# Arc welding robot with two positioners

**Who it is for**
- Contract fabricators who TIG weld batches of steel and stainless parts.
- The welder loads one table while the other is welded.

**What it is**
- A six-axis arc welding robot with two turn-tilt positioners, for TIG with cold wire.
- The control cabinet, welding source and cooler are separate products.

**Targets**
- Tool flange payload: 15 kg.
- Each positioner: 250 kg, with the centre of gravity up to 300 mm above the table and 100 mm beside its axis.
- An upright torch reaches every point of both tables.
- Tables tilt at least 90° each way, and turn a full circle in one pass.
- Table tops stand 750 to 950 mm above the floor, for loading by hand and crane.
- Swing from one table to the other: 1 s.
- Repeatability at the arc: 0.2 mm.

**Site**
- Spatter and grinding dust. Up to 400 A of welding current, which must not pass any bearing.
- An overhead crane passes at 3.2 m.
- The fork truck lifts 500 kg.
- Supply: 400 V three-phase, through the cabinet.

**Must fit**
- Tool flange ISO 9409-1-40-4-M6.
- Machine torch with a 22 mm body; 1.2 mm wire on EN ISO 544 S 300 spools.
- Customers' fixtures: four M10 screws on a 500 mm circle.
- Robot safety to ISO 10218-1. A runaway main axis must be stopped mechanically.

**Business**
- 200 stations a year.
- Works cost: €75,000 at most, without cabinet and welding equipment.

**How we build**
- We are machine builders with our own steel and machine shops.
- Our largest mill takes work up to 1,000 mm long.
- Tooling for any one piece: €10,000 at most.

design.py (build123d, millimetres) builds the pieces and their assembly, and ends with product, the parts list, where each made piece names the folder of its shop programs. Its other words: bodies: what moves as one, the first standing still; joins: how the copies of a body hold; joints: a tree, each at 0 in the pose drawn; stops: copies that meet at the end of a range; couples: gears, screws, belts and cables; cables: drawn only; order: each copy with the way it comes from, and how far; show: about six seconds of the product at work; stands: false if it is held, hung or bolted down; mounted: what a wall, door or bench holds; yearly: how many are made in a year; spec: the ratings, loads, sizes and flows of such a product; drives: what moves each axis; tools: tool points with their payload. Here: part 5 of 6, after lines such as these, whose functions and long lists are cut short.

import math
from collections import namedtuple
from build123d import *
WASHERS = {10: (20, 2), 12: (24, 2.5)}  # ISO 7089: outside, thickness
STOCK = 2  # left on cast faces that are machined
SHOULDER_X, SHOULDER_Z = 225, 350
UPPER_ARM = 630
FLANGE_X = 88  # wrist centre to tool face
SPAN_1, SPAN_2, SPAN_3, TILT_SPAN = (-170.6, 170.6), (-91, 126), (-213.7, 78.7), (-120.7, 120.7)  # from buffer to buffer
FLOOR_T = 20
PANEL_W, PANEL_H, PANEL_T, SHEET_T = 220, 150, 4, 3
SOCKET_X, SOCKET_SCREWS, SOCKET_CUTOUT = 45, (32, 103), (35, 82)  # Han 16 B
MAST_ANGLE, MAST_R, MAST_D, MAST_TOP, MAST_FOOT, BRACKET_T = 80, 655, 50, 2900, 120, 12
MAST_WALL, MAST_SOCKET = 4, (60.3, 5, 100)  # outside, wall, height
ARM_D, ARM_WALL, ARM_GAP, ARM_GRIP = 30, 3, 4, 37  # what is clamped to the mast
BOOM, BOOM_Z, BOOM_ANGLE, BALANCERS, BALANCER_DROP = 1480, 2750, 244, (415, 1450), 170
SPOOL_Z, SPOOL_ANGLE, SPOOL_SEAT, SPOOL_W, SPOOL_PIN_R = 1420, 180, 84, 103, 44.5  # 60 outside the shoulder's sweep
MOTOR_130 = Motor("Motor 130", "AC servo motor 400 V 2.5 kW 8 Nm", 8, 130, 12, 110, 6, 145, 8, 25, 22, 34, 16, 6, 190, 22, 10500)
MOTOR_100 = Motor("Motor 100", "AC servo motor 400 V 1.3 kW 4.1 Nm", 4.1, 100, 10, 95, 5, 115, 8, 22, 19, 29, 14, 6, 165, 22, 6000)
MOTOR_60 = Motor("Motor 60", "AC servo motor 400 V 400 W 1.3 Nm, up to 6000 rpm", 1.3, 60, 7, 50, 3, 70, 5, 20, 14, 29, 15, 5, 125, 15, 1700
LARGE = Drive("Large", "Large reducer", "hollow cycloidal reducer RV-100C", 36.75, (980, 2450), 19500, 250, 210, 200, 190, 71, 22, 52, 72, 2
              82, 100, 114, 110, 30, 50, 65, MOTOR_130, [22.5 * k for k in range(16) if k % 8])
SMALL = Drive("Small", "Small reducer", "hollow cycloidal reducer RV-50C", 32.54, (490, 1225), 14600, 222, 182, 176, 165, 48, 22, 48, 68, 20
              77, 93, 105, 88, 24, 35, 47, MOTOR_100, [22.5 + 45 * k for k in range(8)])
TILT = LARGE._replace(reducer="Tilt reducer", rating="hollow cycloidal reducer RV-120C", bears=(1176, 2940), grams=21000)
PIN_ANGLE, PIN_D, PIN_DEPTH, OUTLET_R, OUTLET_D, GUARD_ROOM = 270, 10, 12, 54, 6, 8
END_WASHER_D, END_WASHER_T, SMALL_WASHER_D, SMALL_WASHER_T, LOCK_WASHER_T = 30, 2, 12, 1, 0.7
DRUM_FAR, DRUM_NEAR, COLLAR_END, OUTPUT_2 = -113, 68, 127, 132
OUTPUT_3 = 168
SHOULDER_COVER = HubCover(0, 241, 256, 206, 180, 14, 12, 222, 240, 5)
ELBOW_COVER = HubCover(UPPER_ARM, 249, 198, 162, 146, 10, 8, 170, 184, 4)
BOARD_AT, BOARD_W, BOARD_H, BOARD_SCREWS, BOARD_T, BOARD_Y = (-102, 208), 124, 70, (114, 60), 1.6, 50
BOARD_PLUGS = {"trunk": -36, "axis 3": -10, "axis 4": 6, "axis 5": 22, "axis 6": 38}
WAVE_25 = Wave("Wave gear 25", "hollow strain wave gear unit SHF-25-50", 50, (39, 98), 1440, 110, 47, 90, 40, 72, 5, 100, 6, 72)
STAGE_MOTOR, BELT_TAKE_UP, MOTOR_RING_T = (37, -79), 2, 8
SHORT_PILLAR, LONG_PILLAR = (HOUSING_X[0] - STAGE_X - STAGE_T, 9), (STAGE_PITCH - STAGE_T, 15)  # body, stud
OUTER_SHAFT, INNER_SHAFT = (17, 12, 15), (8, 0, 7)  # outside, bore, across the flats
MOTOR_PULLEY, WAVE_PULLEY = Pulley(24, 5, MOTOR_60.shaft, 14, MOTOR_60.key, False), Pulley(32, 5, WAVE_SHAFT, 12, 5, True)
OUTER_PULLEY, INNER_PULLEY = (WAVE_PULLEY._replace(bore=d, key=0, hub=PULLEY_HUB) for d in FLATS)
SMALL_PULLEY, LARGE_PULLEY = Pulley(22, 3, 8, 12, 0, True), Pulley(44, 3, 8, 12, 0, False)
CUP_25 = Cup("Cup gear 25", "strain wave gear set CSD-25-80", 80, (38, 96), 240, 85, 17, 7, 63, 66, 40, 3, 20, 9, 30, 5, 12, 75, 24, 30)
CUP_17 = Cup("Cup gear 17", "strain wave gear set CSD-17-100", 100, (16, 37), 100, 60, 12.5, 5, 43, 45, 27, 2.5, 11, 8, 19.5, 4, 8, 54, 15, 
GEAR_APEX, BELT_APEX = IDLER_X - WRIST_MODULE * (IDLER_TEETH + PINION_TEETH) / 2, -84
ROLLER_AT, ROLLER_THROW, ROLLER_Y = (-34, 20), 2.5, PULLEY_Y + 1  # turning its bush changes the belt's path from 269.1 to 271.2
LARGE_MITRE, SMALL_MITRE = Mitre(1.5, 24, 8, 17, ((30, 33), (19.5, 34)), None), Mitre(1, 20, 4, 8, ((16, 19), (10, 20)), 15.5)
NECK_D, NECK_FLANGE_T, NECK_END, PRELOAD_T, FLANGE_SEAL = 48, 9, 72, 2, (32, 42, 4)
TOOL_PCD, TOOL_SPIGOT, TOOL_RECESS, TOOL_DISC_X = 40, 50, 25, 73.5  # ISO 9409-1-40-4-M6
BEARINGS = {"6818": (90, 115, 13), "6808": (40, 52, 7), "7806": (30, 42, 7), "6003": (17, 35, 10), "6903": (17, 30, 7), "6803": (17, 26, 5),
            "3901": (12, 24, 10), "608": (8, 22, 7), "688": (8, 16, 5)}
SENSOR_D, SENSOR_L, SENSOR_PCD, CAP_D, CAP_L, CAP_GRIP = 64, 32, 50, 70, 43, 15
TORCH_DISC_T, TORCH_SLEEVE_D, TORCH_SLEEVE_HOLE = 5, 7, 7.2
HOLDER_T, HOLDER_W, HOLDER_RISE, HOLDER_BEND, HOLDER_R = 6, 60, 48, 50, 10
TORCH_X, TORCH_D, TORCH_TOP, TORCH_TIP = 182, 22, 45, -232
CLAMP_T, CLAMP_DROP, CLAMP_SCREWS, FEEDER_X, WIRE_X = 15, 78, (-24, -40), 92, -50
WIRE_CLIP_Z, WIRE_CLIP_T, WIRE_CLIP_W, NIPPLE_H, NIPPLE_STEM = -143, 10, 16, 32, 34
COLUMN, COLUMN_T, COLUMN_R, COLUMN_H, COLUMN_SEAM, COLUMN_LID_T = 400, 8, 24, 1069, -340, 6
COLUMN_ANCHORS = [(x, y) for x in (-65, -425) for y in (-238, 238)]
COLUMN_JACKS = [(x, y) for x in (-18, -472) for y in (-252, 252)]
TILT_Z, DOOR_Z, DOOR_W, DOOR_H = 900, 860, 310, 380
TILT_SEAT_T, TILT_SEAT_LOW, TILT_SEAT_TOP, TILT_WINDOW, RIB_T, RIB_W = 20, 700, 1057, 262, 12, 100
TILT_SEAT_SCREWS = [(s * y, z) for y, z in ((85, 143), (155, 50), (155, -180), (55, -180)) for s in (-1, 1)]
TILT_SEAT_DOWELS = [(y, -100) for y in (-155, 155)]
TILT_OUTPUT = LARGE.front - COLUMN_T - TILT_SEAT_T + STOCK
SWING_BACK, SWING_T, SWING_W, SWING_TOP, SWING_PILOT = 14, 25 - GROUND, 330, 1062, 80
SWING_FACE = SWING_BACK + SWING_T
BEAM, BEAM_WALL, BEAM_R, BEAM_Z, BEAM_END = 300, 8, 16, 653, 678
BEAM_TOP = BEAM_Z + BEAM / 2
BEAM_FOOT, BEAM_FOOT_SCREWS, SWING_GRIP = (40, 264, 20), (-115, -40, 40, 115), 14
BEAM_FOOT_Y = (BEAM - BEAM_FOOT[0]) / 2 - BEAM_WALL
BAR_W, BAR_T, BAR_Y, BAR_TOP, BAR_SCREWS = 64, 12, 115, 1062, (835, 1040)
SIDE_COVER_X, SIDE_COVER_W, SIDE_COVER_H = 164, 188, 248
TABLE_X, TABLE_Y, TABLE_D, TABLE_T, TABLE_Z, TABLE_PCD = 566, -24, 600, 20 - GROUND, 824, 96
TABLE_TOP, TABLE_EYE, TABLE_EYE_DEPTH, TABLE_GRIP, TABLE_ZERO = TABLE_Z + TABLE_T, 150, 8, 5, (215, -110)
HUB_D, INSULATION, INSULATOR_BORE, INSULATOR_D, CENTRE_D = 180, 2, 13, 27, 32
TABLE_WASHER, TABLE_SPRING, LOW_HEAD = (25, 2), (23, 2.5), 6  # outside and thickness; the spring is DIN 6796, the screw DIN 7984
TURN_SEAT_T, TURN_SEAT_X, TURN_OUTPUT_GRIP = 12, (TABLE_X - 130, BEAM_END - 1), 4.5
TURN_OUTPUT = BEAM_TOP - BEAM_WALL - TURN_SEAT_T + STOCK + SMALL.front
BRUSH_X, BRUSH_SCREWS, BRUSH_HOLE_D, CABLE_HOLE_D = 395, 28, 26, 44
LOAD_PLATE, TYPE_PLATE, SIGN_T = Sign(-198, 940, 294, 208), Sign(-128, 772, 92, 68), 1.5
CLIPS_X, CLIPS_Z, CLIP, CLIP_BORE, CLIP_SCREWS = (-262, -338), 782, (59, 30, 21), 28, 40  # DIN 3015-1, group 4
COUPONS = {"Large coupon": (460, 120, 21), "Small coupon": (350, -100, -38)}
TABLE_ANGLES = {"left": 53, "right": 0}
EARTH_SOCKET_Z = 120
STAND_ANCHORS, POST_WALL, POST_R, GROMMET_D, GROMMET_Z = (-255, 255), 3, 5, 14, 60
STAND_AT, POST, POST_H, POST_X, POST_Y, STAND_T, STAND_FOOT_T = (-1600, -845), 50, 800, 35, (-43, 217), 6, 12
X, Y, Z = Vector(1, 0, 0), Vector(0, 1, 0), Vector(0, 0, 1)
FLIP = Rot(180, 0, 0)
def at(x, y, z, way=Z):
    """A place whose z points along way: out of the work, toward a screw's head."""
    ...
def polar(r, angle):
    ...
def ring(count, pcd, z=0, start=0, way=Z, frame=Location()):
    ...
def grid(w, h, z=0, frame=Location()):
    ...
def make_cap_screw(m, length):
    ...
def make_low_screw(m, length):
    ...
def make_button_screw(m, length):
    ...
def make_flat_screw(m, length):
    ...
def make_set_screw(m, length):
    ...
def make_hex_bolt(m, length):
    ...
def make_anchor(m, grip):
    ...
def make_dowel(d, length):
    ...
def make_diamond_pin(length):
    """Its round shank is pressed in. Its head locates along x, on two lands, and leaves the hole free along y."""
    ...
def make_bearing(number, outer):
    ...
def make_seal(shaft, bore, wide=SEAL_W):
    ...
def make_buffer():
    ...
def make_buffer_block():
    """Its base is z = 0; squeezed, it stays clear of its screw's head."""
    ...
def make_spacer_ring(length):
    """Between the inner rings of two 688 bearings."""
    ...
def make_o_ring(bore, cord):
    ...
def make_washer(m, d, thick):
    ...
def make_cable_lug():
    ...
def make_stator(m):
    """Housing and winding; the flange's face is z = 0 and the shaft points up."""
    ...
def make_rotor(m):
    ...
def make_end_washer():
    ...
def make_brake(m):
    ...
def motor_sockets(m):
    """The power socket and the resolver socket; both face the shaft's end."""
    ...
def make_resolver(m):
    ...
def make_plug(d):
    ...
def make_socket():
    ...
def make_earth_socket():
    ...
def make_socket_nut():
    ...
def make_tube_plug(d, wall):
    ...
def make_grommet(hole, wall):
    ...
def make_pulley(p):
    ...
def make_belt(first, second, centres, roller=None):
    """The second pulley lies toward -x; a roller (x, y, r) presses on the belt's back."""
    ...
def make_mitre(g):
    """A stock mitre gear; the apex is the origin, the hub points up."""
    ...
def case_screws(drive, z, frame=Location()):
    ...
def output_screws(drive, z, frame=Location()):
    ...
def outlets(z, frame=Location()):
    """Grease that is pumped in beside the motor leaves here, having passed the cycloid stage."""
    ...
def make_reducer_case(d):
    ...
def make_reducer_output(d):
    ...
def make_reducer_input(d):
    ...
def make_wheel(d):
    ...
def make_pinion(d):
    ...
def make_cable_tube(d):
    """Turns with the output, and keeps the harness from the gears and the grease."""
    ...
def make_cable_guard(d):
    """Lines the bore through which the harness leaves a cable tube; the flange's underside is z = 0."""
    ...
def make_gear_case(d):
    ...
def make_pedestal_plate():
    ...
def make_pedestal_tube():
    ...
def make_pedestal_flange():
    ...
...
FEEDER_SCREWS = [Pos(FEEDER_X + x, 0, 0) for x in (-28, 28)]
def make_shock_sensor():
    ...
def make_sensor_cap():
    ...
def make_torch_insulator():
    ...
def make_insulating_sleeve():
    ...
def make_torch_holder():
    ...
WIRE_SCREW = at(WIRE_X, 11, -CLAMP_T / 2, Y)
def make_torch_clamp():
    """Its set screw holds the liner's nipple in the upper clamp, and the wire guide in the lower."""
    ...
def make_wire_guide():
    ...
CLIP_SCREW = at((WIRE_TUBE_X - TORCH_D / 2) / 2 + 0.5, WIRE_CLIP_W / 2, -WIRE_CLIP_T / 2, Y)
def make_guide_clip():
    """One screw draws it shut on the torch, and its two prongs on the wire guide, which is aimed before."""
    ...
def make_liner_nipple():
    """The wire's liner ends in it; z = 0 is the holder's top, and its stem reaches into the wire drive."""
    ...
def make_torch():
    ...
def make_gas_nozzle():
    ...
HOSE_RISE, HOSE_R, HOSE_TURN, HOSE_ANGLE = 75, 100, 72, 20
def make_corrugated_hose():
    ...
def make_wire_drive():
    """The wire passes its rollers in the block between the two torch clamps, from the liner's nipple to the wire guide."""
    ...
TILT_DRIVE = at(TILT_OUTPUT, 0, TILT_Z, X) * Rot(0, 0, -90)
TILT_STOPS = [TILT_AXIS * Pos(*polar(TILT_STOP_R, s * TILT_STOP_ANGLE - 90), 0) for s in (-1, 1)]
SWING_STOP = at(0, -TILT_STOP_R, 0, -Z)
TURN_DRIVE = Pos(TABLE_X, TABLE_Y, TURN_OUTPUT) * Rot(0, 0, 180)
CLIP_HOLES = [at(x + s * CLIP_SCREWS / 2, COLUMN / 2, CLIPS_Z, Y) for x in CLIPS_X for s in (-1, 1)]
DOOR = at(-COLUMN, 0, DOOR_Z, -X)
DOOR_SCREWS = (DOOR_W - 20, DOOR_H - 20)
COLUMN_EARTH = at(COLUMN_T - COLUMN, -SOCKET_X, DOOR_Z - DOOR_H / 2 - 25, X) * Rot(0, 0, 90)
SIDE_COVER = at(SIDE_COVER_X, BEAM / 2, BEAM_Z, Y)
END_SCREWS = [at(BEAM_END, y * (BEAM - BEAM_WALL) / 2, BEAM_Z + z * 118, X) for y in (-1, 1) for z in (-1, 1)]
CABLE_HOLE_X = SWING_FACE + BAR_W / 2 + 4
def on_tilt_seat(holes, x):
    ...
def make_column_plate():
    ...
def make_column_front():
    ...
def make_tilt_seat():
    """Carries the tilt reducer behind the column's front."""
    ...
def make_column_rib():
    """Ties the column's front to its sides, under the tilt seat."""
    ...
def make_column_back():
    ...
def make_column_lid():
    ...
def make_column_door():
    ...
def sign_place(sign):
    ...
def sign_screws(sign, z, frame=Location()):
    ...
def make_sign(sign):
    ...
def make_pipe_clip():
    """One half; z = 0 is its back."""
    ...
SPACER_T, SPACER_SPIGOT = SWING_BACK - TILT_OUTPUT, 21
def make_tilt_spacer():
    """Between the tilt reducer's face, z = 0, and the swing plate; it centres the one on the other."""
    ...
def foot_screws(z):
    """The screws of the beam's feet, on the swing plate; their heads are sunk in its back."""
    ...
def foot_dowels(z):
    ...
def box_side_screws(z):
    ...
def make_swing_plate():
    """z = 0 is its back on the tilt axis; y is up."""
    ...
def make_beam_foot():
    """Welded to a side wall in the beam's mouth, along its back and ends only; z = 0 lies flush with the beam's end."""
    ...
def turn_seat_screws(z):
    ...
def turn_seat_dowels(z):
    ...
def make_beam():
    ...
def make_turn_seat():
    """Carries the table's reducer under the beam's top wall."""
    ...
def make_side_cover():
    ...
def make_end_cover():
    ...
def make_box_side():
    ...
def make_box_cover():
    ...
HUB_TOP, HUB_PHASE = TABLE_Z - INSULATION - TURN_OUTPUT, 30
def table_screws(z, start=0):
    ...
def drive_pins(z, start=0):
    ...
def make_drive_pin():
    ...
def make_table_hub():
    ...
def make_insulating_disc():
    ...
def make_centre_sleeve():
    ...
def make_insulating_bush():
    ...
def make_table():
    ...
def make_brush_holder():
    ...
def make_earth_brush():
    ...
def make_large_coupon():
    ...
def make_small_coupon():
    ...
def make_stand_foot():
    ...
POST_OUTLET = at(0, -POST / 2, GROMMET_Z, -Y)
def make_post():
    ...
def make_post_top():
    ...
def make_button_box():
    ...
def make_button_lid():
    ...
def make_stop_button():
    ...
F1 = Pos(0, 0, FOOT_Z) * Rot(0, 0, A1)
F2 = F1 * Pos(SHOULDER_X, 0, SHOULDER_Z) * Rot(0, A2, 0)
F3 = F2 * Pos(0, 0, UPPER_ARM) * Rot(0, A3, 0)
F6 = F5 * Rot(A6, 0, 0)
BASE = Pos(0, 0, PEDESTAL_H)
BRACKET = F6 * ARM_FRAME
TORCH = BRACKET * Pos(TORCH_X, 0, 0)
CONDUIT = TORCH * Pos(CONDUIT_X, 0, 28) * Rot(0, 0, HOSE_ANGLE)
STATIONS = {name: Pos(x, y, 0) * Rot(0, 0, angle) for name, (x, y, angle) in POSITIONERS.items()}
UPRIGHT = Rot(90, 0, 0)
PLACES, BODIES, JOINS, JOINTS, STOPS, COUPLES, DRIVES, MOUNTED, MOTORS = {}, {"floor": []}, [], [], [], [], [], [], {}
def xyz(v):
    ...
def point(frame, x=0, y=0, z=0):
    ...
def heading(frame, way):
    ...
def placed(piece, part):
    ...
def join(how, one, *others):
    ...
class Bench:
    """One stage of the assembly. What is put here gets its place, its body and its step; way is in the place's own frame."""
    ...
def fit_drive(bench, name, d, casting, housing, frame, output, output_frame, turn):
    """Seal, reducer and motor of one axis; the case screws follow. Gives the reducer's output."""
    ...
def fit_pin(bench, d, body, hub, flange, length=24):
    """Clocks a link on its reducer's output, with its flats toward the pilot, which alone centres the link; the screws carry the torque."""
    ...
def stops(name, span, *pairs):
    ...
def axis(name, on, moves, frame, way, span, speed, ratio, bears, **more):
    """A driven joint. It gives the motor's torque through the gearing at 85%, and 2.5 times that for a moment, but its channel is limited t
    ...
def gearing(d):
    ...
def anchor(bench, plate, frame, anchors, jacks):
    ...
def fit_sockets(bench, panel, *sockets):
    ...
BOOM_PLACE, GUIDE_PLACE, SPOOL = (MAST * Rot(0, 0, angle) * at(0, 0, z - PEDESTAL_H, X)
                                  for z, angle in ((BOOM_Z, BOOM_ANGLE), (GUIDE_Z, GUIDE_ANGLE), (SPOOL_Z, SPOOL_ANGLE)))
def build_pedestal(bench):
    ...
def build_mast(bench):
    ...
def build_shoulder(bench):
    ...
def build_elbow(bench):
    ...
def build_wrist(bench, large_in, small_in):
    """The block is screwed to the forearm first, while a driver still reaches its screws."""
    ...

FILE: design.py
# ---------------------------------------------------------------- torch
def build_torch(bench):
    face, back = F6 * at(FLANGE_X, 0, 0, X), F6 * at(HOLDER_X + HOLDER_T + TORCH_DISC_T, 0, 0, X)
    bench.put("Dowel 6x14", "flange", face * Pos(0, TOOL_PCD / 2, -8), travel=12, press=["Tool flange-1"])
    bench.put("Shock sensor", "flange", face, travel=20)
    bench.screws("Cap", 6, 25, "flange", face, ring(4, TOOL_PCD, 15, 45))
    bench.put("Torch insulator", "flange", face * Pos(0, 0, SENSOR_L), travel=10)
    bench.several("Insulating sleeve", "flange", ring(4, SENSOR_PCD, SENSOR_L, frame=face), travel=20)
    bench.put("Torch holder", "flange", F6, X, 30)
    bench.put("Torch insulator", "flange", back * Pos(0, 0, -TORCH_DISC_T), travel=10)
    bench.put("Sensor cap", "flange", back, travel=10)
    bench.screws("Cap", 5, 40, "flange", back, ring(4, SENSOR_PCD, CAP_GRIP))
    clamps = [bench.put("Torch clamp", "flange", TORCH * Pos(0, 0, -HOLDER_T), -Z)]
    bench.screws("Cap", 5, 16, "flange", TORCH, [Pos(x, 0, 0) for x in CLAMP_SCREWS])
    bench.put("Wire drive", "flange", BRACKET * Pos(FEEDER_X, 0, -HOLDER_T), -Z)
    bench.screws("Cap", 5, 16, "flange", BRACKET, FEEDER_SCREWS)
    torch = bench.put("Torch", "flange", TORCH, travel=240)
    clamps.append(bench.put("Torch clamp", "flange", TORCH * Pos(0, 0, -HOLDER_T - CLAMP_DROP), -Z, 160))
    join("clamp", torch, *clamps)
    bench.screws("Cap", 5, 22, "flange", TORCH, [at(22, 11, -HOLDER_T - CLAMP_T / 2 - drop, Y) for drop in (0, CLAMP_DROP)])
    clip = bench.put("Guide clip", "flange", TORCH * Pos(0, 0, WIRE_CLIP_Z), -Z, 100, clamp=[torch])
    bench.put("Gas nozzle", "flange", TORCH * Pos(0, 0, TORCH_TIP), -Z, 50)
    bench.put("Liner nipple", "flange", TORCH * Pos(WIRE_X, 0, 0), travel=40)
    bench.put("Wire guide", "flange", TORCH, -Z, 100, clamp=[clip])
    bench.screws("Set", 4, 8, "flange", TORCH, [Pos(0, 0, -HOLDER_T - drop) * WIRE_SCREW * Pos(0, 0, -0.5) for drop in (0, CLAMP_DROP)])
    bench.screws("Cap", 4, 16, "flange", TORCH * Pos(0, 0, WIRE_CLIP_Z), [CLIP_SCREW])
    bench.put("Corrugated hose", "flange", CONDUIT, travel=20)


# ---------------------------------------------------------------- positioners and button stand
def fit_gear_unit(bench, name, d, housing, frame, output, hub, wall, length, *moves):
    """A drive in its own gear case, held on a seat by its case screws. Gives the reducer's output."""
    unit = Bench(f"{name} gear unit")
    case = unit.put(f"{d.name} gear case", housing, frame)
    flange = fit_drive(unit, name, d, case, housing, frame, output, hub, 180)
    bench.take(unit, frame, *moves)
    bench.screws("Cap", d.case_screw, length, housing, frame, case_screws(d, wall - d.front))
    return flange


def tilt_seat_bench(which):
    """The seat with its two pins: a round dowel locates it on the column, and a diamond pin, its flats toward the dowel, clocks it."""
    bench, frame = Bench(f"{which} tilt seat"), STATIONS[which]
    seat = bench.put("Tilt seat", "floor", frame)
    first, second = on_tilt_seat(TILT_SEAT_DOWELS, -24)
    for kind, place in (("Dowel", first), ("Diamond pin", second * Rot(0, 0, 90))):
        bench.put(f"{kind} {PIN_D}x24", "floor", frame * place, travel=26, press=[seat])
    return bench


def build_positioner(bench, which):
    frame, arm_body, table_body = STATIONS[which], f"{which} arm", f"{which} table"
    tilt, turn = frame * at(TILT_OUTPUT, 0, TILT_Z, X), frame * Pos(TABLE_X, TABLE_Y, TURN_OUTPUT) * Rot(0, 0, TABLE_ANGLES[which])
    plate = bench.put("Column plate", "floor", frame)
    front = bench.put("Column front", "floor", frame, weld=[plate])
    bench.put("Column rib", "floor", frame, -X, weld=[front])
    bench.take(tilt_seat_bench(which), frame, -X * 80)
    bench.screws("Flat", 8, 30, "floor", frame, on_tilt_seat(TILT_SEAT_SCREWS, 0))
    back = bench.put("Column back", "floor", frame, -X, weld=[plate, front])
    bench.put("Column lid", "floor", frame * Pos(0, 0, COLUMN_H), weld=[front, back])
    for x in CLIPS_X:
        bench.put("Pipe clip", "floor", frame * at(x, COLUMN / 2, CLIPS_Z, Y))
        bench.put("Pipe clip", "floor", frame * at(x, COLUMN / 2 + 2 * CLIP[2], CLIPS_Z, -Y), -Z)
    bench.screws("Cap", 6, 45, "floor", frame, [hole * Pos(0, 0, 2 * CLIP[2] - 6) for hole in CLIP_HOLES])
    anchor(bench, plate, frame, COLUMN_ANCHORS, COLUMN_JACKS)
    for piece, sign in (("Load plate", LOAD_PLATE), ("Type plate", TYPE_PLATE)):
        bench.put(piece, "floor", frame * sign_place(sign))
        bench.screws("Button", 3, 8, "floor", frame * sign_place(sign), sign_screws(sign, SIGN_T))
    flange = fit_gear_unit(bench, f"{which} tilt", TILT, "floor", frame * TILT_DRIVE, arm_body, tilt, TILT_SEAT_T - STOCK, 65, -Z * 450)
    fit_pin(bench, LARGE, arm_body, tilt, flange, 50)
    spacer = bench.put("Tilt spacer", arm_body, tilt)
    bench.put("Large cable guard", arm_body, tilt * Pos(0, 0, SPACER_T + SPACER_SPIGOT), travel=20, press=[spacer])
    fixed = [bench.stop("floor", frame * place, buffered=False, length=25) for place in TILT_STOPS]
    bench.earth("floor", frame * COLUMN_EARTH, Z * 30, X * 120, -Z * 100)
    door, earth = Bench(f"{which} door"), frame * DOOR * Pos(0, -EARTH_SOCKET_Z, 0)
    door.put("Column door", "floor", frame * DOOR)
    door.put("Earth socket", "floor", earth * Pos(0, 0, PANEL_T), travel=30)
    door.put("Socket nut", "floor", earth * FLIP, travel=30)
    bench.take(door, frame * DOOR, Z * 40)
    bench.screws("Button", 6, 12, "floor", frame * DOOR, grid(*DOOR_SCREWS, PANEL_T))
    fit_sockets(bench, frame * DOOR, "Socket", "Socket")

    arm, plate_back = Bench(arm_body), tilt * Pos(0, 0, SPACER_T)
    beam = arm.put("Beam", arm_body, frame)
    feet = [arm.put("Beam foot", arm_body, plate_back * Pos(s * BEAM_FOOT_Y, BEAM_Z - TILT_Z, SWING_T), -Z, 30, weld=[beam]) for s in (-1, 1)]
    for y in (-BAR_Y, BAR_Y):
        arm.put("Box side", arm_body, frame * Pos(SWING_FACE, y + BAR_T / 2, BEAM_TOP) * UPRIGHT, Y, weld=[beam])
    seat = arm.put("Turn seat", arm_body, frame, X, 260)
    join("press", seat, *arm.several("Dowel 8x20", arm_body, [frame * place for place in turn_seat_dowels(BEAM_TOP - 20)], travel=22))
    arm.screws("Cap", 8, 20, arm_body, frame, turn_seat_screws(BEAM_TOP))
    for foot, place in zip(feet, foot_dowels(SWING_T + PIN_DEPTH)):
        arm.put(f"Dowel {PIN_D}x24", arm_body, plate_back * place, travel=PIN_DEPTH + 2, press=[foot])
    arm.put("Swing plate", arm_body, plate_back, -Z)
    arm.screws("Cap", 10, 35, arm_body, plate_back, foot_screws(SWING_T - SWING_GRIP))
    arm.screws("Cap", 6, 25, arm_body, plate_back, box_side_screws(SWING_T - SWING_GRIP))
    buffer = arm.stop(arm_body, plate_back * SWING_STOP)
    arm.screws("Set", 8, 10, arm_body, plate_back, outlets(SWING_T))
    arm.put("Beam grommet", arm_body, frame * Pos(CABLE_HOLE_X, 0, BEAM_TOP), travel=15, snap=[beam])
    hub = turn * Rot(0, 0, HUB_PHASE)
    flange = fit_gear_unit(arm, f"{which} turn", SMALL, arm_body, frame * TURN_DRIVE, table_body, hub, BEAM_WALL + TURN_SEAT_T - STOCK, 60, -Z * 25, -X * 300)
    arm.unit([(piece, arm_body, frame * Pos(BRUSH_X, TABLE_Y, BEAM_TOP)) for piece in ("Brush holder", "Earth brush")])
    arm.screws("Cap", 6, 14, arm_body, frame, [Pos(BRUSH_X, TABLE_Y + y, BEAM_TOP + 6) for y in (-BRUSH_SCREWS, BRUSH_SCREWS)])
    bench.take(arm, frame, X * 60)
    bench.screws("Cap", 12, 60, arm_body, plate_back, output_screws(LARGE, SWING_T))
    bench.put("Box cover", arm_body, frame, X, 100)
    bench.screws("Button", 5, 12, arm_body, frame, [at(SWING_FACE + BAR_W + SHEET_T, y, z, X) for y in (-BAR_Y, BAR_Y) for z in BAR_SCREWS])
    bench.put("Side cover", arm_body, frame * SIDE_COVER)
    bench.screws("Button", 5, 10, arm_body, frame * SIDE_COVER, grid(SIDE_COVER_W - 20, SIDE_COVER_H - 20, SHEET_T))
    bench.put("End cover", arm_body, frame * at(BEAM_END, 0, BEAM_Z, X))
    bench.screws("Button", 4, 10, arm_body, frame * Pos(SHEET_T, 0, 0), END_SCREWS)

    under = turn * Pos(0, 0, TABLE_Z - TURN_OUTPUT)
    fit_pin(bench, SMALL, table_body, hub, flange)
    centre = bench.put("Table hub", table_body, hub)
    bench.screws("Cap", 10, 22, table_body, hub, output_screws(SMALL, TURN_OUTPUT_GRIP))
    bench.screws("Set", 8, 10, table_body, hub, outlets(HUB_TOP - 1))
    bench.put("Centre sleeve", table_body, under, travel=15, glue=[centre])
    join("glue", centre, *bench.several("Drive pin", table_body, [hub * place for place in drive_pins(0, -HUB_PHASE)], travel=20))
    bench.put("Insulating disc", table_body, under * Pos(0, 0, -INSULATION), travel=20)
    top = bench.put("Table", table_body, under, travel=40)
    z = TABLE_GRIP
    for piece, thick in (("Insulating bush", INSULATION), ("Table washer", TABLE_WASHER[1]), ("Spring washer", TABLE_SPRING[1])):
        bench.several(piece, table_body, [under * place for place in table_screws(z)], travel=20)
        z += thick
    bench.screws("Low", 10, 25, table_body, under, table_screws(z))
    axis(f"{which} tilt", "floor", arm_body, tilt, Z, list(TILT_SPAN), 90, *gearing(TILT))
    stops(f"{which} tilt", TILT_SPAN, *((buffer, screw) for screw in fixed))
    axis(f"{which} turn", arm_body, table_body, turn, Z, [-360, 360], 150, *gearing(SMALL))
    return top


def build_stand(bench):
    frame = Pos(*STAND_AT, 0)
    foot = bench.put("Stand foot", "floor", frame)
    MOUNTED.extend([foot] + bench.several("Stand anchor", "floor", [frame * Pos(0, y, STAND_FOOT_T) for y in STAND_ANCHORS], travel=10))
    for y in POST_Y:
        top = frame * Pos(POST_X, y, POST_H)
        post = bench.put("Post", "floor", frame * Pos(POST_X, y, STAND_FOOT_T), weld=[foot])
        bench.put("Post grommet", "floor", frame * Pos(POST_X, y, STAND_FOOT_T) * POST_OUTLET, travel=10, snap=[post])
        bench.put("Post top", "floor", top * Pos(0, 0, -STAND_T), weld=[post])
        bench.unit([("Button box", "floor", top), ("Button lid", "floor", top), ("Stop button", "floor", top * Pos(0, -42, 58))])
        bench.screws("Cap", 5, 16, "floor", top, [at(0, y, -STAND_T, -Z) for y in (-62, 62)])


CELL = Bench("cell")
build_pedestal(CELL)
build_shoulder(CELL)
build_wrist(CELL, *build_elbow(CELL))
build_torch(CELL)
build_mast(CELL)
TABLES = [build_positioner(CELL, which) for which in STATIONS]
build_stand(CELL)
for piece, (x, y, angle) in COUPONS.items():
    CELL.put(piece, "left table", STATIONS["left"] * Pos(x, y, TABLE_TOP) * Rot(0, 0, angle), rests=TABLES[:1])

# ================================================================ cables
# Supply rails, all from the control cabinet (left out), through the sockets on the base and on each column:
#   400 V servo channels: axes 1, 2 and both tilts 6 A (15 A peak) on 4 x 1.5 mm2; axis 3 and both tables 3.2 A (8 A peak) on 4 x 1 mm2;
#     axes 4, 5, 6 1.1 A (2.8 A peak) on 4 x 0.5 mm2. Each motor has a lead and a channel of its own. The channels of axes 4, 5 and 6 are
#     limited to 1.8, 1.2 and 0.8 A, which is the peak torque of their strain wave gears.
#   24 V brakes, 10 A for 6.6 A: one switched output for each motor (4 x 0.9, 3 x 0.7 and 3 x 0.3 A), on a pair in that motor's lead.
#   7 V resolver excitation, 0.5 A: a shielded lead to each of motors 1 and 2 and to the positioners' motors; the signal trunk to the board
#     in the elbow, and from there a lead to each of motors 3 to 6. The board passes the shields on. The cabinet counts each resolver's turns
#     and keeps the counts on a battery, so an axis is mastered with its gauge pin only after a repair.
#   24 V thermal protectors, 10 mA a loop: a pair in each resolver lead, to an input of that motor's channel; the board puts those of
#     motors 3 to 6 in series on one pair of the trunk.
#     On the base's signal socket that is 28 ways of the trunk, 8 for each of motors 1 and 2, and 3 shields: 47 of its 72 poles.
#     Its power socket has 30 of 40 poles in use, and those on a column 10 and 18.
#   24 V stop chain, two channels, 1 A: both stop buttons and the torch's shock sensor in series. Its safety relay drops the drives'
#     contactors, the brakes, the welding set's arc enable and the supply of the wire drive.
#   Welding current, 400 A: out through the hose package with gas, water, wire and the leads of wire drive (24 V, 2 A) and shock sensor;
#     the torch's holder is insulated from the wrist; back from each insulated table through its insulated brush and a lead of 70 mm2, past all bearings.
#   Protective earth: from each power socket to a lug of its own on base or column, from the base's socket to a lug in the upper arm,
#     and in each motor's lead to its case. The cabinet fuses every rail.
# The leads are torsion cable for +-360 degrees a metre. They are tied at the foot of their loop in the pedestal, in the drum, half way up the arm
# and beside each motor, which leaves 0.9, 0.7 and 0.55 m free to twist on axes 1, 2 and 3; the ties are left off
CABLES = []
POWER, SIGNAL, EARTH, BLACK = "#d9731f plastic", "#3f8f4a plastic", "green-yellow plastic", "black rubber"


def run(body, frame, *stations):
    """Stations (x, y, z, way) on one body."""
    return [(body, point(frame, x, y, z), heading(frame, Vector(way).normalized())) for x, y, z, way in stations]


def lane(spine, across, r, angle):
    """One cable's stations in a bundle: r beside the spine, at an angle from across."""
    out = []
    for (_, _, before), (body, place, way) in zip(spine[:1] + spine, spine):
        across = across - (before + way) * (across.dot(way) / (1 + before.dot(way)))
        u, v = polar(r, angle)
        out.append((body, place + across * u + way.cross(across) * v, way))
    return out


def plug(name, k):
    """The end of a lead in a motor's power plug (0) or resolver plug (1)."""
    m, body, case, _ = MOTORS[name]
    return run(body, case * motor_sockets(m)[k], (0, 0, m.plug + 8, -Z), (0, 0, m.plug, -Z))


def socket(panel, x, y):
    return run("floor", panel, (x, y, PANEL_T - 18, -Z))


def cable(d, finish, *runs):
    CABLES.append({"d": d, "finish": finish, "through": [[body, xyz(place), xyz(way)] for stations in runs for body, place, way in stations]})


def sleeve(d, finish, station, length):
    body, place, way = station
    cable(d, finish, [(body, place + way * s * length / 2, way) for s in (-1, 1)])


def wire_earth(panel, lug):
    cable(4, EARTH, socket(panel, -SOCKET_X, 36), run("floor", lug, (30, 0, 3, -X), (16, 0, 3, -X)))


def board_plug(x):
    return run("elbow", F3, (BOARD_AT[0] + x, BOARD_Y - 6, BOARD_AT[1] - BOARD_H / 2, -Z), (BOARD_AT[0] + x, BOARD_Y - 6, 110, -Z))


def wire_robot():
    rise = run("floor", BASE, (0, 175, 110, -Y), (0, 112, 45, -Z), (0, 112, -420, -Z), (0, 56, -476, -Y), (0, 0, -420, Z), (0, 0, 200, Z),
               (0, 0, BASE_OUTPUT + LARGE.face, Z))
    spine = rise + run("carousel", F1, (0, 0, 125, Z), (22, -40, 235, (4, -2, 9)), (105, -70, 385, (7, -2, 5)), (185, -80, 395, (8, 2, -5)), (SHOULDER_X, -15, SHOULDER_Z, Y)) \
        + run("upper arm", F2, (0, OUTPUT_2 - LARGE.face, 0, Y), (0, OUTPUT_2 + 20, 0, Y), (0, 202, 55, Z), (0, 202, 150, Z), (0, 220, 290, Z), (0, 214, 500, Z),
              (0, 215, UPPER_ARM - 48, Z), (0, OUTPUT_3, UPPER_ARM, -Y), (0, OUTPUT_3 - SMALL.face, UPPER_ARM, -Y)) + run("elbow", F3, (0, 50, 0, -Y))
    panel = BASE * PANEL
    wire_earth(panel, BASE * BASE_EARTH)
    cable(4, EARTH, socket(panel, -SOCKET_X, -35), spine[:len(rise) + 7], run("upper arm", F2, (28, OUTPUT_2 + 50, -8, X), (62, OUTPUT_2 + 39, 5, (3, -6, 7))),
          run("upper arm", F2 * ARM_EARTH, (30, 0, 7, (-9, 0, -4)), (16, 0, 3, -X)))
    for k, (d, finish, side_x) in enumerate(((9, POWER, -SOCKET_X), (6, SIGNAL, SOCKET_X))):
        cable(d, finish, socket(panel, side_x - 8, 24), lane(rise, X, 16.5, (160, 200)[k]),
              run("carousel", F1, (12, -35 - 8 * k, 165 + 12 * k, -Y), (-28, -74, 165 + 12 * k, -X), (-54, -76, 165 + 12 * k, -X)), plug("axis 1", k))
        cable(d, finish, socket(panel, side_x + 8, 24), lane(rise, X, 16.5, (285, 325)[k]),
              run("carousel", F1, (50 + 14 * k, 22, 200 - 14 * k, (6, 0, 5)), (87 + 18 * k, -35, 230 - 18 * k, -Y)), plug("axis 2", k))
    to_4 = run("elbow", F3, (-4, -8, 28, (0, -4, 5)), (25, -40, 64, (8, -2, 2)), (70, -42, 68, X), (92, -22, 74, Y))
    to_5 = run("elbow", F3, (-8, -20, 8, (0, -9, 3)), (4, -72, 52, (0, -4, 9)))
    to_6 = run("elbow", F3, (-28, 8, 22, (-6, -4, 6)), (-80, -7, 76, (-9, 0, 3)))
    for name, d, angle, y, end in (("axis 3", 8, 0, 8, []), ("axis 4", 6, 68, -8, to_4), ("axis 5", 6, 216, -17, to_5), ("axis 6", 6, 285, -26, to_6)):
        cable(d, POWER, socket(panel, -SOCKET_X, y), lane(spine, X, 7.5, angle), end, plug(name, 0))
    trunk = [(body, place, -way) for body, place, way in board_plug(BOARD_PLUGS["trunk"])[::-1]]
    cable(9, SIGNAL, socket(panel, SOCKET_X, -10), lane(spine, X, 7.5, 142), run("elbow", F3, (-42, 14, 12, (-9, 0, 4))), trunk)
    for name, end in (("axis 3", run("elbow", F3, (-40, 46, 50, (8, 0, -4)), (18, 10, 18, (1, -9, -1)))),
                      ("axis 4", run("elbow", F3, (-30, 48, 66, X), (66, 52, 68, X), (90, 32, 74, -Y))),
                      ("axis 5", run("elbow", F3, (-50, 25, 58, (7, -6, 0)), (-2, -35, 66, -Y))),
                      ("axis 6", run("elbow", F3, (-72, 24, 81, (-6, -7, -1))))):
        cable(5, SIGNAL, board_plug(BOARD_PLUGS[name]), end, plug(name, 1))

def wire_positioner(which):
    frame, arm = STATIONS[which], f"{which} arm"
    door = frame * DOOR
    wire_earth(door, frame * COLUMN_EARTH)
    spine = run("floor", frame, (-268, 0, TILT_Z + 5, X), (-168, 0, TILT_Z, X)) \
        + run(arm, frame, (TILT_OUTPUT - LARGE.face, 0, TILT_Z, X), (SWING_BACK + 12, 0, TILT_Z, X), (CABLE_HOLE_X, 0, TILT_Z - 50, -Z), (CABLE_HOLE_X, 0, BEAM_TOP - 15, -Z),
              (140, -10, 715, X), (300, TABLE_Y, 715, X))
    for k, (s, finish) in enumerate(((1, POWER), (-1, SIGNAL))):
        cable(9 - 3 * k, finish, socket(door, s * SOCKET_X, 20), run("floor", frame, (-320, s * 88, 815, (5, 0, -3)), (-218, s * 92, 735, (9, 0, -3)), (-176, s * 52, 718, -Y * s)),
              plug(f"{which} tilt", k))
        cable(8 - 2 * k, finish, socket(door, s * SOCKET_X, -20), lane(spine, Y * s, 13, 0), plug(f"{which} turn", k))
    cable(16, BLACK, run("floor", door, (0, -EARTH_SOCKET_Z, PANEL_T - 24, -Z)), spine, run(arm, frame, (BRUSH_X, TABLE_Y, BEAM_TOP - 24, Z), (BRUSH_X, TABLE_Y, BEAM_TOP - BEAM_WALL - 6, Z)))


def wire_torch():
    """The hose package hangs in two saddles from the spring balancers, whose cords pay out 2.5 m, and passes behind the arm to the welding set."""
    mouth = CONDUIT * Pos(-HOSE_R, 0, HOSE_RISE) * Rot(0, -HOSE_TURN, 0) * Pos(HOSE_R, 0, 0)
    world = Location()
    halfway = CONDUIT * Pos(-HOSE_R, 0, HOSE_RISE) * Rot(0, -HOSE_TURN / 2, 0) * Pos(HOSE_R, 0, 0)
    cable(22, BLACK, run("flange", CONDUIT, (0, 0, -12, Z), (0, 0, HOSE_RISE, Z)), run("flange", halfway, (0, 0, 0, Z)), run("flange", mouth, (0, 0, 0, Z), (0, 0, 20, Z)))
    cable(4, BLACK, run("flange", F6, (FLANGE_X + 15, SENSOR_D / 2, 0, Y), (FLANGE_X + 25, 50, 22, (4, 0, 9))),
          run("flange", BRACKET, (20, 37, -3, X), (FEEDER_X + 40, 36, 0, X), (TORCH_X + 6, 36, 16, X), (TORCH_X + 34, 21, 16, (0, -1, 0))))
    cable(4, BLACK, run("flange", mouth, (-17, 0, 60, (-6, 0, -5))), run("flange", BRACKET, (FEEDER_X, 0, 85, -Z), (FEEDER_X, 0, 72 - HOLDER_T, -Z)))
    cable(5, "#4f8fd0 plastic", run("flange", mouth, (-17, 0, 30, (-6, 0, -5))), run("flange", TORCH, (WIRE_X, 0, NIPPLE_H + 18, -Z), (WIRE_X, 0, NIPPLE_H, -Z)))
    saddles = run("elbow", world, (-470, -325, 1945, (5, 4, 7))) + run("carousel", world, (60, 330, 1980, (7, 6, -3)))
    front = run("forearm", world, (-580, -520, 1680, (0, 7, 7)))
    rear = run("floor", world, (148, 394, 1918, (6, 4, -6)), (214, 438, 1832, (5, 3, -8)), (256, 470, 1735, (3, 2, -9)), (275, 491, 1645, (1, 2, -9)), (300, 553, 1300, -Z))
    cable(34, BLACK, run("flange", mouth, (0, 0, 4, Z)), front, saddles[:1], run("elbow", world, (-329, -84, 2040, (6, 8, 0))), saddles[1:])
    cable(44, "#5a5a55 rubber", saddles[1:], rear)
    for (d, finish), angle, spread in zip(((18, "#c8a070 rubber"), (18, BLACK), (12, BLACK)), (0, 130, 245), (0, 45, 80)):  # gas and water, current, control
        cable(d, finish, lane(rear[-1:], X, 11, angle), run("floor", world, (340 - spread, 560 + spread, 420, -Z), (420 - spread, 760 + spread, d / 2 + 1, Y)))
    for d, stations in ((38, front), (48, rear)):
        for station in stations:
            sleeve(d, BLACK, station, 8)  # a tie
    for along, station in zip(BALANCERS[::-1], saddles):
        reel, eye = point(BOOM_PLACE, 0, -BALANCER_DROP - 82, along), station[1] + Z * 26
        cable(3, BLACK, [(on, end, (eye - reel).normalized()) for on, end in (("floor", reel), (station[0], eye))])
        sleeve(46, "#e8a02a plastic", station, 90)  # the saddle
        knot = (station[0], eye + (reel - eye).normalized() * 130, (eye - reel).normalized())
        sleeve(16, BLACK, knot, 16)  # the cord's stop ball
        if station is saddles[0]:  # the tail of the front cord ends in a loop for the hand
            cable(3, BLACK, run(station[0], Pos(knot[1]), (0, 0, 0, -Z), (0, 0, -210, -Z), (-13, 0, -265, -Z), (0, 0, -278, X), (13, 0, -265, Z), (2, 0, -212, Z)))
    cable(6, BLACK, run("floor", SPOOL, (0, 143, SPOOL_SEAT + SPOOL_W / 2, X)), run("floor", world, (120, 378, 1900, (-1, -5, 8))))


wire_robot()
wire_torch()
for which in STATIONS:
    wire_positioner(which)
for y in POST_Y:
    cable(7, "#c9c9c0 plastic", run("floor", Pos(*STAND_AT, 0) * Pos(POST_X, y, 0), (0, 0, POST_H, -Z), (0, 4, 102, -Z), (0, -POST / 2, GROMMET_Z + STAND_FOOT_T, -Y),
                                    (-70, -75, 30, (-9, 0, -4)), (-130, 20, 4, Y)))


def pose(*angles):
    return {f"axis {k + 1}": angle for k, angle in enumerate(angles)}


SHOW = [
    {"move": pose(-10, 52.5, -36.5, -24, -31, -6), "seconds": 1.1},
    {"move": pose(1.5, 49.3, -28.3, 2, -34, -6.5), "seconds": 0.6, "steady": True},
    {"move": pose(15, 47.5, -24.8, 28, -34.5, -3), "seconds": 0.6, "steady": True},
    {"move": pose(15, 20, -18, 30, -20, -6) | {"right tilt": -20}, "seconds": 0.6},
    {"move": pose(53.5, 19, -12, 4, -23, -12), "seconds": 0.7},
    {"move": pose(52, 39, -13, 5, -42, -19), "seconds": 0.5},
    {"move": {"right turn": 360}, "seconds": 2.4, "steady": True},
    {"move": pose(53.5, 10, -8, 4, -15, -12) | {"right tilt": 0}, "seconds": 0.5},
    {"move": pose(0, 0, 0, 0, 0, 0), "seconds": 0.8},
]

if __name__ == "__main__":
    assembly = Compound(children=[
        *placed("Pedestal plate", make_pedestal_plate()),  # Pedestal plate
        *placed("Pedestal tube", make_pedestal_tube()),  # Pedestal tube
        *placed("Pedestal flange", make_pedestal_flange()),  # Pedestal flange
        *placed("Gusset", make_gusset()),  # Gusset
        *placed("Mast gusset", make_mast_gusset()),  # Mast gusset
        *placed("Mast shelf", make_mast_shelf()),  # Mast shelf
        *placed("Floor anchor", make_anchor(16, FLOOR_T)),  # Floor anchor
        *placed("Carousel", make_carousel()),  # Carousel
        *placed("Large seal", make_seal(LARGE.tube, LARGE.seal)),  # Large seal
        *placed("Large reducer case", make_reducer_case(LARGE)),  # Large reducer case
        *placed("Large reducer output", make_reducer_output(LARGE)),  # Large reducer output
        *placed("Large reducer input", make_reducer_input(LARGE)),  # Large reducer input
        *placed("O-ring 199x2.5", make_o_ring(199, 2.5)),  # O-ring 199x2.5
        *placed("Large wheel", make_wheel(LARGE)),  # Large wheel
        *placed("Large cable tube", make_cable_tube(LARGE)),  # Large cable tube
        *placed("Motor 130 stator", make_stator(MOTOR_130)),  # Motor 130 stator
        *placed("Motor 130 rotor", make_rotor(MOTOR_130)),  # Motor 130 rotor
        *placed("Motor 130 brake", make_brake(MOTOR_130)),  # Motor 130 brake
        *placed("Motor 130 resolver", make_resolver(MOTOR_130)),  # Motor 130 resolver
        *placed("Plug M22", make_plug(22)),  # Plug M22
        *placed("O-ring 109x2", make_o_ring(109, 2)),  # O-ring 109x2
        *placed("Large pinion", make_pinion(LARGE)),  # Large pinion
        *placed("End washer", make_end_washer()),  # End washer
        *placed("Base", make_base()),  # Base
        *placed("Cable lug", make_cable_lug()),  # Cable lug
        *placed("Lock washer", make_washer(6, 11, LOCK_WASHER_T)),  # Lock washer
        *placed("Large cable guard", make_cable_guard(LARGE)),  # Large cable guard
        *placed("Small cable guard", make_cable_guard(SMALL)),  # Small cable guard
        *placed("Buffer", make_buffer()),  # Buffer
        *placed("Stop pin", make_stop_pin()),  # Stop pin
        *placed("Stop dog", make_stop_dog()),  # Stop dog
        *placed("Buffer block", make_buffer_block()),  # Buffer block
        *placed("Elbow stop pin", make_elbow_stop_pin()),  # Elbow stop pin
        *placed("Zero block", make_zero_block()),  # Zero block
        *placed("Base ring", make_base_ring()),  # Base ring
        *placed("Connector panel", make_connector_panel()),  # Connector panel
        *placed("Socket", make_socket()),  # Socket
        *placed("Signal socket", make_socket()),  # Signal socket
        *placed("Drum cover", make_drum_cover()),  # Drum cover
        *placed("Top plate", make_top_plate()),  # Top plate
        *placed("Upper arm", make_upper_arm()),  # Upper arm
        *placed("Elbow housing", make_elbow_housing()),  # Elbow housing
        *placed("Small seal", make_seal(SMALL.tube, SMALL.seal)),  # Small seal
        *placed("Small reducer case", make_reducer_case(SMALL)),  # Small reducer case
        *placed("Small reducer output", make_reducer_output(SMALL)),  # Small reducer output
        *placed("Small reducer input", make_reducer_input(SMALL)),  # Small reducer input
        *placed("O-ring 175x2.5", make_o_ring(175, 2.5)),  # O-ring 175x2.5
        *placed("Small wheel", make_wheel(SMALL)),  # Small wheel
        *placed("Small cable tube", make_cable_tube(SMALL)),  # Small cable tube
        *placed("Motor 100 stator", make_stator(MOTOR_100)),  # Motor 100 stator
        *placed("Motor 100 rotor", make_rotor(MOTOR_100)),  # Motor 100 rotor
        *placed("Motor 100 brake", make_brake(MOTOR_100)),  # Motor 100 brake
        *placed("Motor 100 resolver", make_resolver(MOTOR_100)),  # Motor 100 resolver
        *placed("O-ring 94x2", make_o_ring(94, 2)),  # O-ring 94x2
        *placed("Small pinion", make_pinion(SMALL)),  # Small pinion
        *placed("Signal board", make_signal_board()),  # Signal board
        *placed("Forearm root", make_forearm_root()),  # Forearm root
        *placed("Wave gear 25 case", make_wave_case(WAVE_25)),  # Wave gear 25 case
        *placed("Wave gear 25 output", make_wave_output(WAVE_25)),  # Wave gear 25 output
        *placed("Wave gear 25 generator", make_wave_generator(WAVE_25)),  # Wave gear 25 generator
        *placed("Forearm tube", make_forearm_tube()),  # Forearm tube
        *placed("Forearm end", make_forearm_end()),  # Forearm end
        *placed("Tube cap", make_tube_cap()),  # Tube cap
        *placed("Nose housing", make_nose_housing()),  # Nose housing
        *placed("Foot plate", make_foot_plate()),  # Foot plate
        *placed("Wave pulley", make_pulley(WAVE_PULLEY)),  # Wave pulley
        *placed("Motor belt", make_belt(WAVE_PULLEY, MOTOR_PULLEY, math.hypot(*STAGE_MOTOR))),  # Motor belt
        *placed("Short pillar", make_pillar(*SHORT_PILLAR)),  # Short pillar
        *placed("Stage plate", make_stage_plate()),  # Stage plate
        *placed("Motor 60 stator", make_stator(MOTOR_60)),  # Motor 60 stator
        *placed("Motor 60 rotor", make_rotor(MOTOR_60)),  # Motor 60 rotor
        *placed("Motor 60 brake", make_brake(MOTOR_60)),  # Motor 60 brake
        *placed("Motor 60 resolver", make_resolver(MOTOR_60)),  # Motor 60 resolver
        *placed("Plug M15", make_plug(15)),  # Plug M15
        *placed("Motor pulley", make_pulley(MOTOR_PULLEY)),  # Motor pulley
        *placed("Motor ring", make_motor_ring()),  # Motor ring
        *placed("Bearing carrier", make_bearing_carrier()),  # Bearing carrier
        *placed("Outer shaft pulley", make_pulley(OUTER_PULLEY)),  # Outer shaft pulley
        *placed("Inner shaft pulley", make_pulley(INNER_PULLEY)),  # Inner shaft pulley
        *placed("Long pillar", make_pillar(*LONG_PILLAR)),  # Long pillar
        *placed("Hatch", make_hatch()),  # Hatch
        *placed("Shoulder cover", make_hub_cover(SHOULDER_COVER)),  # Shoulder cover
        *placed("Elbow cover", make_hub_cover(ELBOW_COVER)),  # Elbow cover
        *placed("Cover plug", make_cover_plug()),  # Cover plug
        *placed("Wrist block", make_wrist_block()),  # Wrist block
        *placed("Outer shaft", make_long_shaft(OUTER_SHAFT, OUTER_X)),  # Outer shaft
        *placed("Large mitre", make_mitre(LARGE_MITRE)),  # Large mitre
        *placed("Needle bearing", make_needle_bearing()),  # Needle bearing
        *placed("Bearing cup", make_bearing_cup()),  # Bearing cup
        *placed("Inner shaft", make_long_shaft(INNER_SHAFT, INNER_X)),  # Inner shaft
        *placed("Small mitre", make_mitre(SMALL_MITRE)),  # Small mitre
        *placed("Shaft washer", make_washer(4, SMALL_WASHER_D, SMALL_WASHER_T)),  # Shaft washer
        *placed("Gear cheek", make_gear_cheek()),  # Gear cheek
        *placed("Wrist pinion", make_wrist_pinion()),  # Wrist pinion
        *placed("Idler pin", make_idler_pin()),  # Idler pin
        *placed("Idler", make_idler()),  # Idler
        *placed("Neck", make_neck()),  # Neck
        *placed("Flange seal", make_seal(*FLANGE_SEAL)),  # Flange seal
        *placed("Preload washer", make_preload_washer()),  # Preload washer
        *placed("Preload spacer", make_preload_spacer()),  # Preload spacer
        *placed("Cup gear 25 circular spline", make_circular_spline(CUP_25)),  # Cup gear 25 circular spline
        *placed("Cup gear 25 flexspline", make_flexspline(CUP_25)),  # Cup gear 25 flexspline
        *placed("Cup gear 25 generator", make_cup_generator(CUP_25)),  # Cup gear 25 generator
        *placed("Cup gear 17 circular spline", make_circular_spline(CUP_17)),  # Cup gear 17 circular spline
        *placed("Cup gear 17 flexspline", make_flexspline(CUP_17)),  # Cup gear 17 flexspline
        *placed("Cup gear 17 generator", make_cup_generator(CUP_17)),  # Cup gear 17 generator
        *placed("Input shaft", make_input_shaft()),  # Input shaft
        *placed("Input carrier", make_input_carrier()),  # Input carrier
        *placed("Input spacer", make_spacer_ring(INPUT_SPACER_L)),  # Input spacer
        *placed("Bearing sleeve", make_bearing_sleeve()),  # Bearing sleeve
        *placed("Tool flange", make_tool_flange()),  # Tool flange
        *placed("Cross shaft", make_cross_shaft()),  # Cross shaft
        *placed("Barrel lid", make_barrel_lid()),  # Barrel lid
        *placed("Barrel", make_barrel()),  # Barrel
        *placed("Swing wheel", make_swing_wheel()),  # Swing wheel
        *placed("Wheel pin", make_wheel_pin()),  # Wheel pin
        *placed("Wheel spacer", make_spacer_ring(WHEEL_SPACER_L)),  # Wheel spacer
        *placed("Belt cheek", make_belt_cheek()),  # Belt cheek
        *placed("Small pulley", make_pulley(SMALL_PULLEY)),  # Small pulley
        *placed("Large pulley", make_pulley(LARGE_PULLEY)),  # Large pulley
        *placed("Wrist belt", make_belt(SMALL_PULLEY, LARGE_PULLEY, -BELT_APEX, (*ROLLER_AT, BEARINGS["3901"][1] / 2))),  # Wrist belt
        *placed("Tension bush", make_tension_bush()),  # Tension bush
        *placed("Cheek cover", make_cheek_cover()),  # Cheek cover
        *placed("Zero plate", make_zero_plate()),  # Zero plate
        *placed("Hood", make_hood()),  # Hood
        *placed("Shock sensor", make_shock_sensor()),  # Shock sensor
        *placed("Torch insulator", make_torch_insulator()),  # Torch insulator
        *placed("Insulating sleeve", make_insulating_sleeve()),  # Insulating sleeve
        *placed("Torch holder", make_torch_holder()),  # Torch holder
        *placed("Sensor cap", make_sensor_cap()),  # Sensor cap
        *placed("Torch clamp", make_torch_clamp()),  # Torch clamp
        *placed("Wire drive", make_wire_drive()),  # Wire drive
        *placed("Liner nipple", make_liner_nipple()),  # Liner nipple
        *placed("Wire guide", make_wire_guide()),  # Wire guide
        *placed("Guide clip", make_guide_clip()),  # Guide clip
        *placed("Torch", make_torch()),  # Torch
        *placed("Gas nozzle", make_gas_nozzle()),  # Gas nozzle
        *placed("Corrugated hose", make_corrugated_hose()),  # Corrugated hose
        *placed("Mast foot", make_mast_foot()),  # Mast foot
        *placed("Mast socket", make_mast_socket()),  # Mast socket
        *placed("Mast", make_mast()),  # Mast
        *placed("Mast clamp", make_tube_clamp(MAST_D)),  # Mast clamp
        *placed("Guide arm", make_guide_arm()),  # Guide arm
        *placed("Post clamp", make_tube_clamp(ARM_D)),  # Post clamp
        *placed("Guide post", make_guide_post()),  # Guide post
        *placed("Boom", make_boom()),  # Boom
        *placed("Spring balancer", make_balancer()),  # Spring balancer
        *placed("Hub spindle", make_hub_spindle()),  # Hub spindle
        *placed("Brake hub", make_brake_hub()),  # Brake hub
        *placed("Hub nut", make_hub_nut()),  # Hub nut
        *placed("Mast plug", make_tube_plug(MAST_D, MAST_WALL)),  # Mast plug
        *placed("Boom plug", make_tube_plug(ARM_D, ARM_WALL)),  # Boom plug
        *placed("Wire spool", make_spool()),  # Wire spool
        *placed("Wire coil", make_wire_coil()),  # Wire coil
        *placed("Column plate", make_column_plate()),  # Column plate
        *placed("Column front", make_column_front()),  # Column front
        *placed("Column back", make_column_back()),  # Column back
        *placed("Column lid", make_column_lid()),  # Column lid
        *placed("Tilt seat", make_tilt_seat()),  # Tilt seat
        *placed("Column rib", make_column_rib()),  # Column rib
        *placed("Pipe clip", make_pipe_clip()),  # Pipe clip
        *placed("Load plate", make_sign(LOAD_PLATE)),  # Load plate
        *placed("Type plate", make_sign(TYPE_PLATE)),  # Type plate
        *placed("Large gear case", make_gear_case(LARGE)),  # Large gear case
        *placed("Tilt reducer case", make_reducer_case(TILT)),  # Tilt reducer case
        *placed("Tilt reducer output", make_reducer_output(TILT)),  # Tilt reducer output
        *placed("Tilt reducer input", make_reducer_input(TILT)),  # Tilt reducer input
        *placed("Column door", make_column_door()),  # Column door
        *placed("Earth socket", make_earth_socket()),  # Earth socket
        *placed("Socket nut", make_socket_nut()),  # Socket nut
        *placed("Tilt spacer", make_tilt_spacer()),  # Tilt spacer
        *placed("Swing plate", make_swing_plate()),  # Swing plate
        *placed("Beam", make_beam()),  # Beam
        *placed("Beam foot", make_beam_foot()),  # Beam foot
        *placed("Turn seat", make_turn_seat()),  # Turn seat
        *placed("Box side", make_box_side()),  # Box side
        *placed("Beam grommet", make_grommet(CABLE_HOLE_D, BEAM_WALL)),  # Beam grommet
        *placed("Small gear case", make_gear_case(SMALL)),  # Small gear case
        *placed("Brush holder", make_brush_holder()),  # Brush holder
        *placed("Earth brush", make_earth_brush()),  # Earth brush
        *placed("Box cover", make_box_cover()),  # Box cover
        *placed("Side cover", make_side_cover()),  # Side cover
        *placed("End cover", make_end_cover()),  # End cover
        *placed("Table", make_table()),  # Table
        *placed("Table hub", make_table_hub()),  # Table hub
        *placed("Insulating disc", make_insulating_disc()),  # Insulating disc
        *placed("Centre sleeve", make_centre_sleeve()),  # Centre sleeve
        *placed("Insulating bush", make_insulating_bush()),  # Insulating bush
        *placed("Drive pin", make_drive_pin()),  # Drive pin
        *placed("Table washer", make_washer(10, *TABLE_WASHER)),  # Table washer
        *placed("Spring washer", make_washer(10, *TABLE_SPRING)),  # Spring washer
        *placed("Stand foot", make_stand_foot()),  # Stand foot
        *placed("Stand anchor", make_anchor(8, STAND_FOOT_T)),  # Stand anchor
        *placed("Post", make_post()),  # Post
        *placed("Post grommet", make_grommet(GROMMET_D, POST_WALL)),  # Post grommet
        *placed("Post top", make_post_top()),  # Post top
        *placed("Button box", make_button_box()),  # Button box
        *placed("Button lid", make_button_lid()),  # Button lid
        *placed("Stop button", make_stop_button()),  # Stop button
        *placed("Large coupon", make_large_coupon()),  # Large coupon
        *placed("Small coupon", make_small_coupon()),  # Small coupon
        *placed("Bearing 3901 inner", make_bearing("3901", outer=False)),  # Bearing 3901 inner
        *placed("Bearing 3901 outer", make_bearing("3901", outer=True)),  # Bearing 3901 outer
        *placed("Bearing 6003 inner", make_bearing("6003", outer=False)),  # Bearing 6003 inner
        *placed("Bearing 6003 outer", make_bearing("6003", outer=True)),  # Bearing 6003 outer
        *placed("Bearing 608 inner", make_bearing("608", outer=False)),  # Bearing 608 inner
        *placed("Bearing 608 outer", make_bearing("608", outer=True)),  # Bearing 608 outer
        *placed("Bearing 6803 inner", make_bearing("6803", outer=False)),  # Bearing 6803 inner
        *placed("Bearing 6803 outer", make_bearing("6803", outer=True)),  # Bearing 6803 outer
        *placed("Bearing 6808 inner", make_bearing("6808", outer=False)),  # Bearing 6808 inner
        *placed("Bearing 6808 outer", make_bearing("6808", outer=True)),  # Bearing 6808 outer
        *placed("Bearing 6818 inner", make_bearing("6818", outer=False)),  # Bearing 6818 inner
        *placed("Bearing 6818 outer", make_bearing("6818", outer=True)),  # Bearing 6818 outer
        *placed("Bearing 688 inner", make_bearing("688", outer=False)),  # Bearing 688 inner
        *placed("Bearing 688 outer", make_bearing("688", outer=True)),  # Bearing 688 outer
        *placed("Bearing 6903 inner", make_bearing("6903", outer=False)),  # Bearing 6903 inner
        *placed("Bearing 6903 outer", make_bearing("6903", outer=True)),  # Bearing 6903 outer
        *placed("Bearing 7806 inner", make_bearing("7806", outer=False)),  # Bearing 7806 inner
        *placed("Bearing 7806 outer", make_bearing("7806", outer=True)),  # Bearing 7806 outer
        *placed("Button screw M3x8", make_button_screw(3, 8)),  # Button screw M3x8
        *placed("Button screw M3x10", make_button_screw(3, 10)),  # Button screw M3x10
        *placed("Button screw M3x12", make_button_screw(3, 12)),  # Button screw M3x12
        *placed("Button screw M4x8", make_button_screw(4, 8)),  # Button screw M4x8
        *placed("Button screw M4x10", make_button_screw(4, 10)),  # Button screw M4x10
        *placed("Button screw M4x25", make_button_screw(4, 25)),  # Button screw M4x25
        *placed("Button screw M5x4", make_button_screw(5, 4)),  # Button screw M5x4
        *placed("Button screw M5x8", make_button_screw(5, 8)),  # Button screw M5x8
        *placed("Button screw M5x10", make_button_screw(5, 10)),  # Button screw M5x10
        *placed("Button screw M5x12", make_button_screw(5, 12)),  # Button screw M5x12
        *placed("Button screw M6x12", make_button_screw(6, 12)),  # Button screw M6x12
        *placed("Cap screw M3x8", make_cap_screw(3, 8)),  # Cap screw M3x8
        *placed("Cap screw M3x20", make_cap_screw(3, 20)),  # Cap screw M3x20
        *placed("Cap screw M4x8", make_cap_screw(4, 8)),  # Cap screw M4x8
        *placed("Cap screw M4x12", make_cap_screw(4, 12)),  # Cap screw M4x12
        *placed("Cap screw M4x16", make_cap_screw(4, 16)),  # Cap screw M4x16
        *placed("Cap screw M5x10", make_cap_screw(5, 10)),  # Cap screw M5x10
        *placed("Cap screw M5x16", make_cap_screw(5, 16)),  # Cap screw M5x16
        *placed("Cap screw M5x20", make_cap_screw(5, 20)),  # Cap screw M5x20
        *placed("Cap screw M5x22", make_cap_screw(5, 22)),  # Cap screw M5x22
        *placed("Cap screw M5x40", make_cap_screw(5, 40)),  # Cap screw M5x40
        *placed("Cap screw M6x8", make_cap_screw(6, 8)),  # Cap screw M6x8
        *placed("Cap screw M6x14", make_cap_screw(6, 14)),  # Cap screw M6x14
        *placed("Cap screw M6x16", make_cap_screw(6, 16)),  # Cap screw M6x16
        *placed("Cap screw M6x25", make_cap_screw(6, 25)),  # Cap screw M6x25
        *placed("Cap screw M6x35", make_cap_screw(6, 35)),  # Cap screw M6x35
        *placed("Cap screw M6x45", make_cap_screw(6, 45)),  # Cap screw M6x45
        *placed("Cap screw M8x20", make_cap_screw(8, 20)),  # Cap screw M8x20
        *placed("Cap screw M8x22", make_cap_screw(8, 22)),  # Cap screw M8x22
        *placed("Cap screw M8x25", make_cap_screw(8, 25)),  # Cap screw M8x25
        *placed("Cap screw M8x40", make_cap_screw(8, 40)),  # Cap screw M8x40
        *placed("Cap screw M8x50", make_cap_screw(8, 50)),  # Cap screw M8x50
        *placed("Cap screw M8x60", make_cap_screw(8, 60)),  # Cap screw M8x60
        *placed("Cap screw M10x22", make_cap_screw(10, 22)),  # Cap screw M10x22
        *placed("Cap screw M10x25", make_cap_screw(10, 25)),  # Cap screw M10x25
        *placed("Cap screw M10x35", make_cap_screw(10, 35)),  # Cap screw M10x35

        *placed("Cap screw M10x45", make_cap_screw(10, 45)),  # Cap screw M10x45
        *placed("Cap screw M10x50", make_cap_screw(10, 50)),  # Cap screw M10x50
        *placed("Cap screw M10x65", make_cap_screw(10, 65)),  # Cap screw M10x65
        *placed("Cap screw M12x20", make_cap_screw(12, 20)),  # Cap screw M12x20
        *placed("Cap screw M12x25", make_cap_screw(12, 25)),  # Cap screw M12x25
        *placed("Cap screw M12x35", make_cap_screw(12, 35)),  # Cap screw M12x35
        *placed("Cap screw M12x60", make_cap_screw(12, 60)),  # Cap screw M12x60
        *placed("Dowel 3x16", make_dowel(3, 16)),  # Dowel 3x16
        *placed("Dowel 4x14", make_dowel(4, 14)),  # Dowel 4x14
        *placed("Dowel 6x14", make_dowel(6, 14)),  # Dowel 6x14
        *placed("Dowel 8x20", make_dowel(8, 20)),  # Dowel 8x20
        *placed("Dowel 10x24", make_dowel(10, 24)),  # Dowel 10x24
        *placed("Dowel 12x30", make_dowel(12, 30)),  # Dowel 12x30
        *placed("Diamond pin 10x24", make_diamond_pin(24)),  # Diamond pin 10x24
        *placed("Diamond pin 10x50", make_diamond_pin(50)),  # Diamond pin 10x50
        *placed("Flat screw M3x8", make_flat_screw(3, 8)),  # Flat screw M3x8
        *placed("Flat screw M3x10", make_flat_screw(3, 10)),  # Flat screw M3x10
        *placed("Flat screw M4x10", make_flat_screw(4, 10)),  # Flat screw M4x10
        *placed("Flat screw M4x12", make_flat_screw(4, 12)),  # Flat screw M4x12
        *placed("Flat screw M4x16", make_flat_screw(4, 16)),  # Flat screw M4x16
        *placed("Flat screw M5x12", make_flat_screw(5, 12)),  # Flat screw M5x12
        *placed("Flat screw M5x16", make_flat_screw(5, 16)),  # Flat screw M5x16
        *placed("Flat screw M5x30", make_flat_screw(5, 30)),  # Flat screw M5x30
        *placed("Flat screw M8x30", make_flat_screw(8, 30)),  # Flat screw M8x30
        *placed("Flat screw M8x40", make_flat_screw(8, 40)),  # Flat screw M8x40
        *placed("Hex bolt M16x35", make_hex_bolt(16, 35)),  # Hex bolt M16x35
        *placed("Hex bolt M16x50", make_hex_bolt(16, 50)),  # Hex bolt M16x50
        *placed("Low screw M10x25", make_low_screw(10, 25)),  # Low screw M10x25
        *placed("Set screw M4x8", make_set_screw(4, 8)),  # Set screw M4x8
        *placed("Set screw M8x10", make_set_screw(8, 10)),  # Set screw M8x10
        *placed("Set screw M8x12", make_set_screw(8, 12)),  # Set screw M8x12
        *placed("Washer M10", make_washer(10, *WASHERS[10])),  # Washer M10
        *placed("Washer M12", make_washer(12, *WASHERS[12])),  # Washer M12
    ])
